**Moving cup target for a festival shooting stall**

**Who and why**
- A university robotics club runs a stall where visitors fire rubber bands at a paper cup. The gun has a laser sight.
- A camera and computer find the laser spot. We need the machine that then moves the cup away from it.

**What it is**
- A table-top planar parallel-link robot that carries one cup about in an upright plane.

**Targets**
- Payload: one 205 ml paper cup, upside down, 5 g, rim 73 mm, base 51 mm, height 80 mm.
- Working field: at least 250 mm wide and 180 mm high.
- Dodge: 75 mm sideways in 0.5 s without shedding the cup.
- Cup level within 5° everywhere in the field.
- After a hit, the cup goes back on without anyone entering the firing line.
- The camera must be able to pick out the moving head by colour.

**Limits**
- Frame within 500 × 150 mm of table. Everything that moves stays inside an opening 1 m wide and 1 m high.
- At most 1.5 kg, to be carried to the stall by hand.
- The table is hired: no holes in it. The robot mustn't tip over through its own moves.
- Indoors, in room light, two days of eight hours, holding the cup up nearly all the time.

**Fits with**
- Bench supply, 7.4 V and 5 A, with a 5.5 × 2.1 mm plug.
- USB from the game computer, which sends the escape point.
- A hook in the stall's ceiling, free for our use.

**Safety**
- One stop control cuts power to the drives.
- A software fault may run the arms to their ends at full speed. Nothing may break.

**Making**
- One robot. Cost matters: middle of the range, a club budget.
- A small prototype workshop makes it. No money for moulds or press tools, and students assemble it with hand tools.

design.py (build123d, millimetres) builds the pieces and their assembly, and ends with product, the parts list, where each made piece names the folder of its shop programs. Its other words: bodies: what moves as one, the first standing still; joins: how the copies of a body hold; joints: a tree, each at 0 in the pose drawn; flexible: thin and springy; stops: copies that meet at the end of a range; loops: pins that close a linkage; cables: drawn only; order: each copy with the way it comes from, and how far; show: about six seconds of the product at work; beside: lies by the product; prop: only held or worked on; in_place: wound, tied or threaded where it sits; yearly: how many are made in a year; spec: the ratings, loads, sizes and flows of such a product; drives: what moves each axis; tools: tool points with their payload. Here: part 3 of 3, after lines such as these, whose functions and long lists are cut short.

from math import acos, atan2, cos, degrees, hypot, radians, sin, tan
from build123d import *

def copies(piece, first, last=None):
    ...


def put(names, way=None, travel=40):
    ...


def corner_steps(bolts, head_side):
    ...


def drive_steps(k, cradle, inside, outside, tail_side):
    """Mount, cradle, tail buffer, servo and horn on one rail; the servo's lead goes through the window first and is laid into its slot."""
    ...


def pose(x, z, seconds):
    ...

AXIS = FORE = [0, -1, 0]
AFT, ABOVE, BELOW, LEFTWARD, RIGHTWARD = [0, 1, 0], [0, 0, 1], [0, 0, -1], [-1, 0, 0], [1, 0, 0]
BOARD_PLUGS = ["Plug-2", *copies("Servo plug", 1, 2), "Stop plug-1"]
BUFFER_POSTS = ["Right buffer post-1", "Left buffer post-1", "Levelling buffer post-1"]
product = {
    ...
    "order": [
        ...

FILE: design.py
        put("Front rail-1"), put("Pivot lug-1", AFT), put("Lug screw-1", FORE), *drive_steps(1, "Front cradle-1", AFT, FORE, LEFTWARD),
        {"put": ["@levelling arm"], "path": [[0, 2, 0], [0, 0, -25], [0, 80, 0]]},  # its fan comes in under the cradle's tab
        put("Base pin-1", AFT, 50), put("@right arm", AFT, 80), put(copies("Horn screw", 1, 2), AFT),
        put(copies("Cross member", 1, 2), BELOW), *corner_steps((5, 6), ABOVE), put(copies("Leg", 1, 4), BELOW, 220),
        *corner_steps((1, 2), FORE), *corner_steps((9, 11), LEFTWARD), *corner_steps((10, 12), RIGHTWARD),
        put(copies("Runner", 1, 2), BELOW), *corner_steps((13, 15), LEFTWARD), *corner_steps((14, 16), RIGHTWARD),
        put(BUFFER_POSTS, ABOVE, 20), put(copies("Buffer screw", 1, 3), BELOW), put(copies("Buffer", 1, 3), ABOVE, 20),
        # Each pin goes in first, and the links are threaded on to it
        put("Elbow pin-1", FORE, 60), put("@levelling upper", AFT, 100), put("@tie", AFT, 80), put("Lock nut-1", AFT),
        put("Long pin-1", FORE, 60), put("@left upper", AFT, 80),
        put("@rear half", AFT, 120), *corner_steps((7, 8), ABOVE), *corner_steps((3, 4), AFT), put("Lock nut-2", AFT),
        put("@platform", FORE, 120), put("Short pin-1", FORE, 60), put("Lock nut-5", AFT), put("Top pin-1", FORE, 60),
        put("Elbow collar-1", AFT), put("Elbow washer-1", FORE), put("Pin-1", FORE, 60), put("@right upper", AFT, 80), put(copies("Lock nut", 3, 4), AFT),
        put("Lead coupling-1", AFT), put("@controller", FORE, 60),
        # The lid lies beside the box, its two wires soldered on and sleeved, while the plugs go in
        put(BOARD_PLUGS, ABOVE), put("@lid", ABOVE), put(copies("Box screw", 5, 8), ABOVE),
        {"put": copies("Tape", 1, 2), "in_place": "wound"}, put("Paper cup-1", ABOVE),
    ],
    "show": [pose(-150, 450, 0.85), pose(150, 540, 1.15), pose(170, 380, 0.6), pose(-40, 550, 1.05), pose(-170, 380, 0.9), pose(0, 200, 1),
             {"move": {"A1": 0, "A2": 0}, "seconds": 0.7}],
    "spec": {"grams": 1200, "volts": 7.4},
}
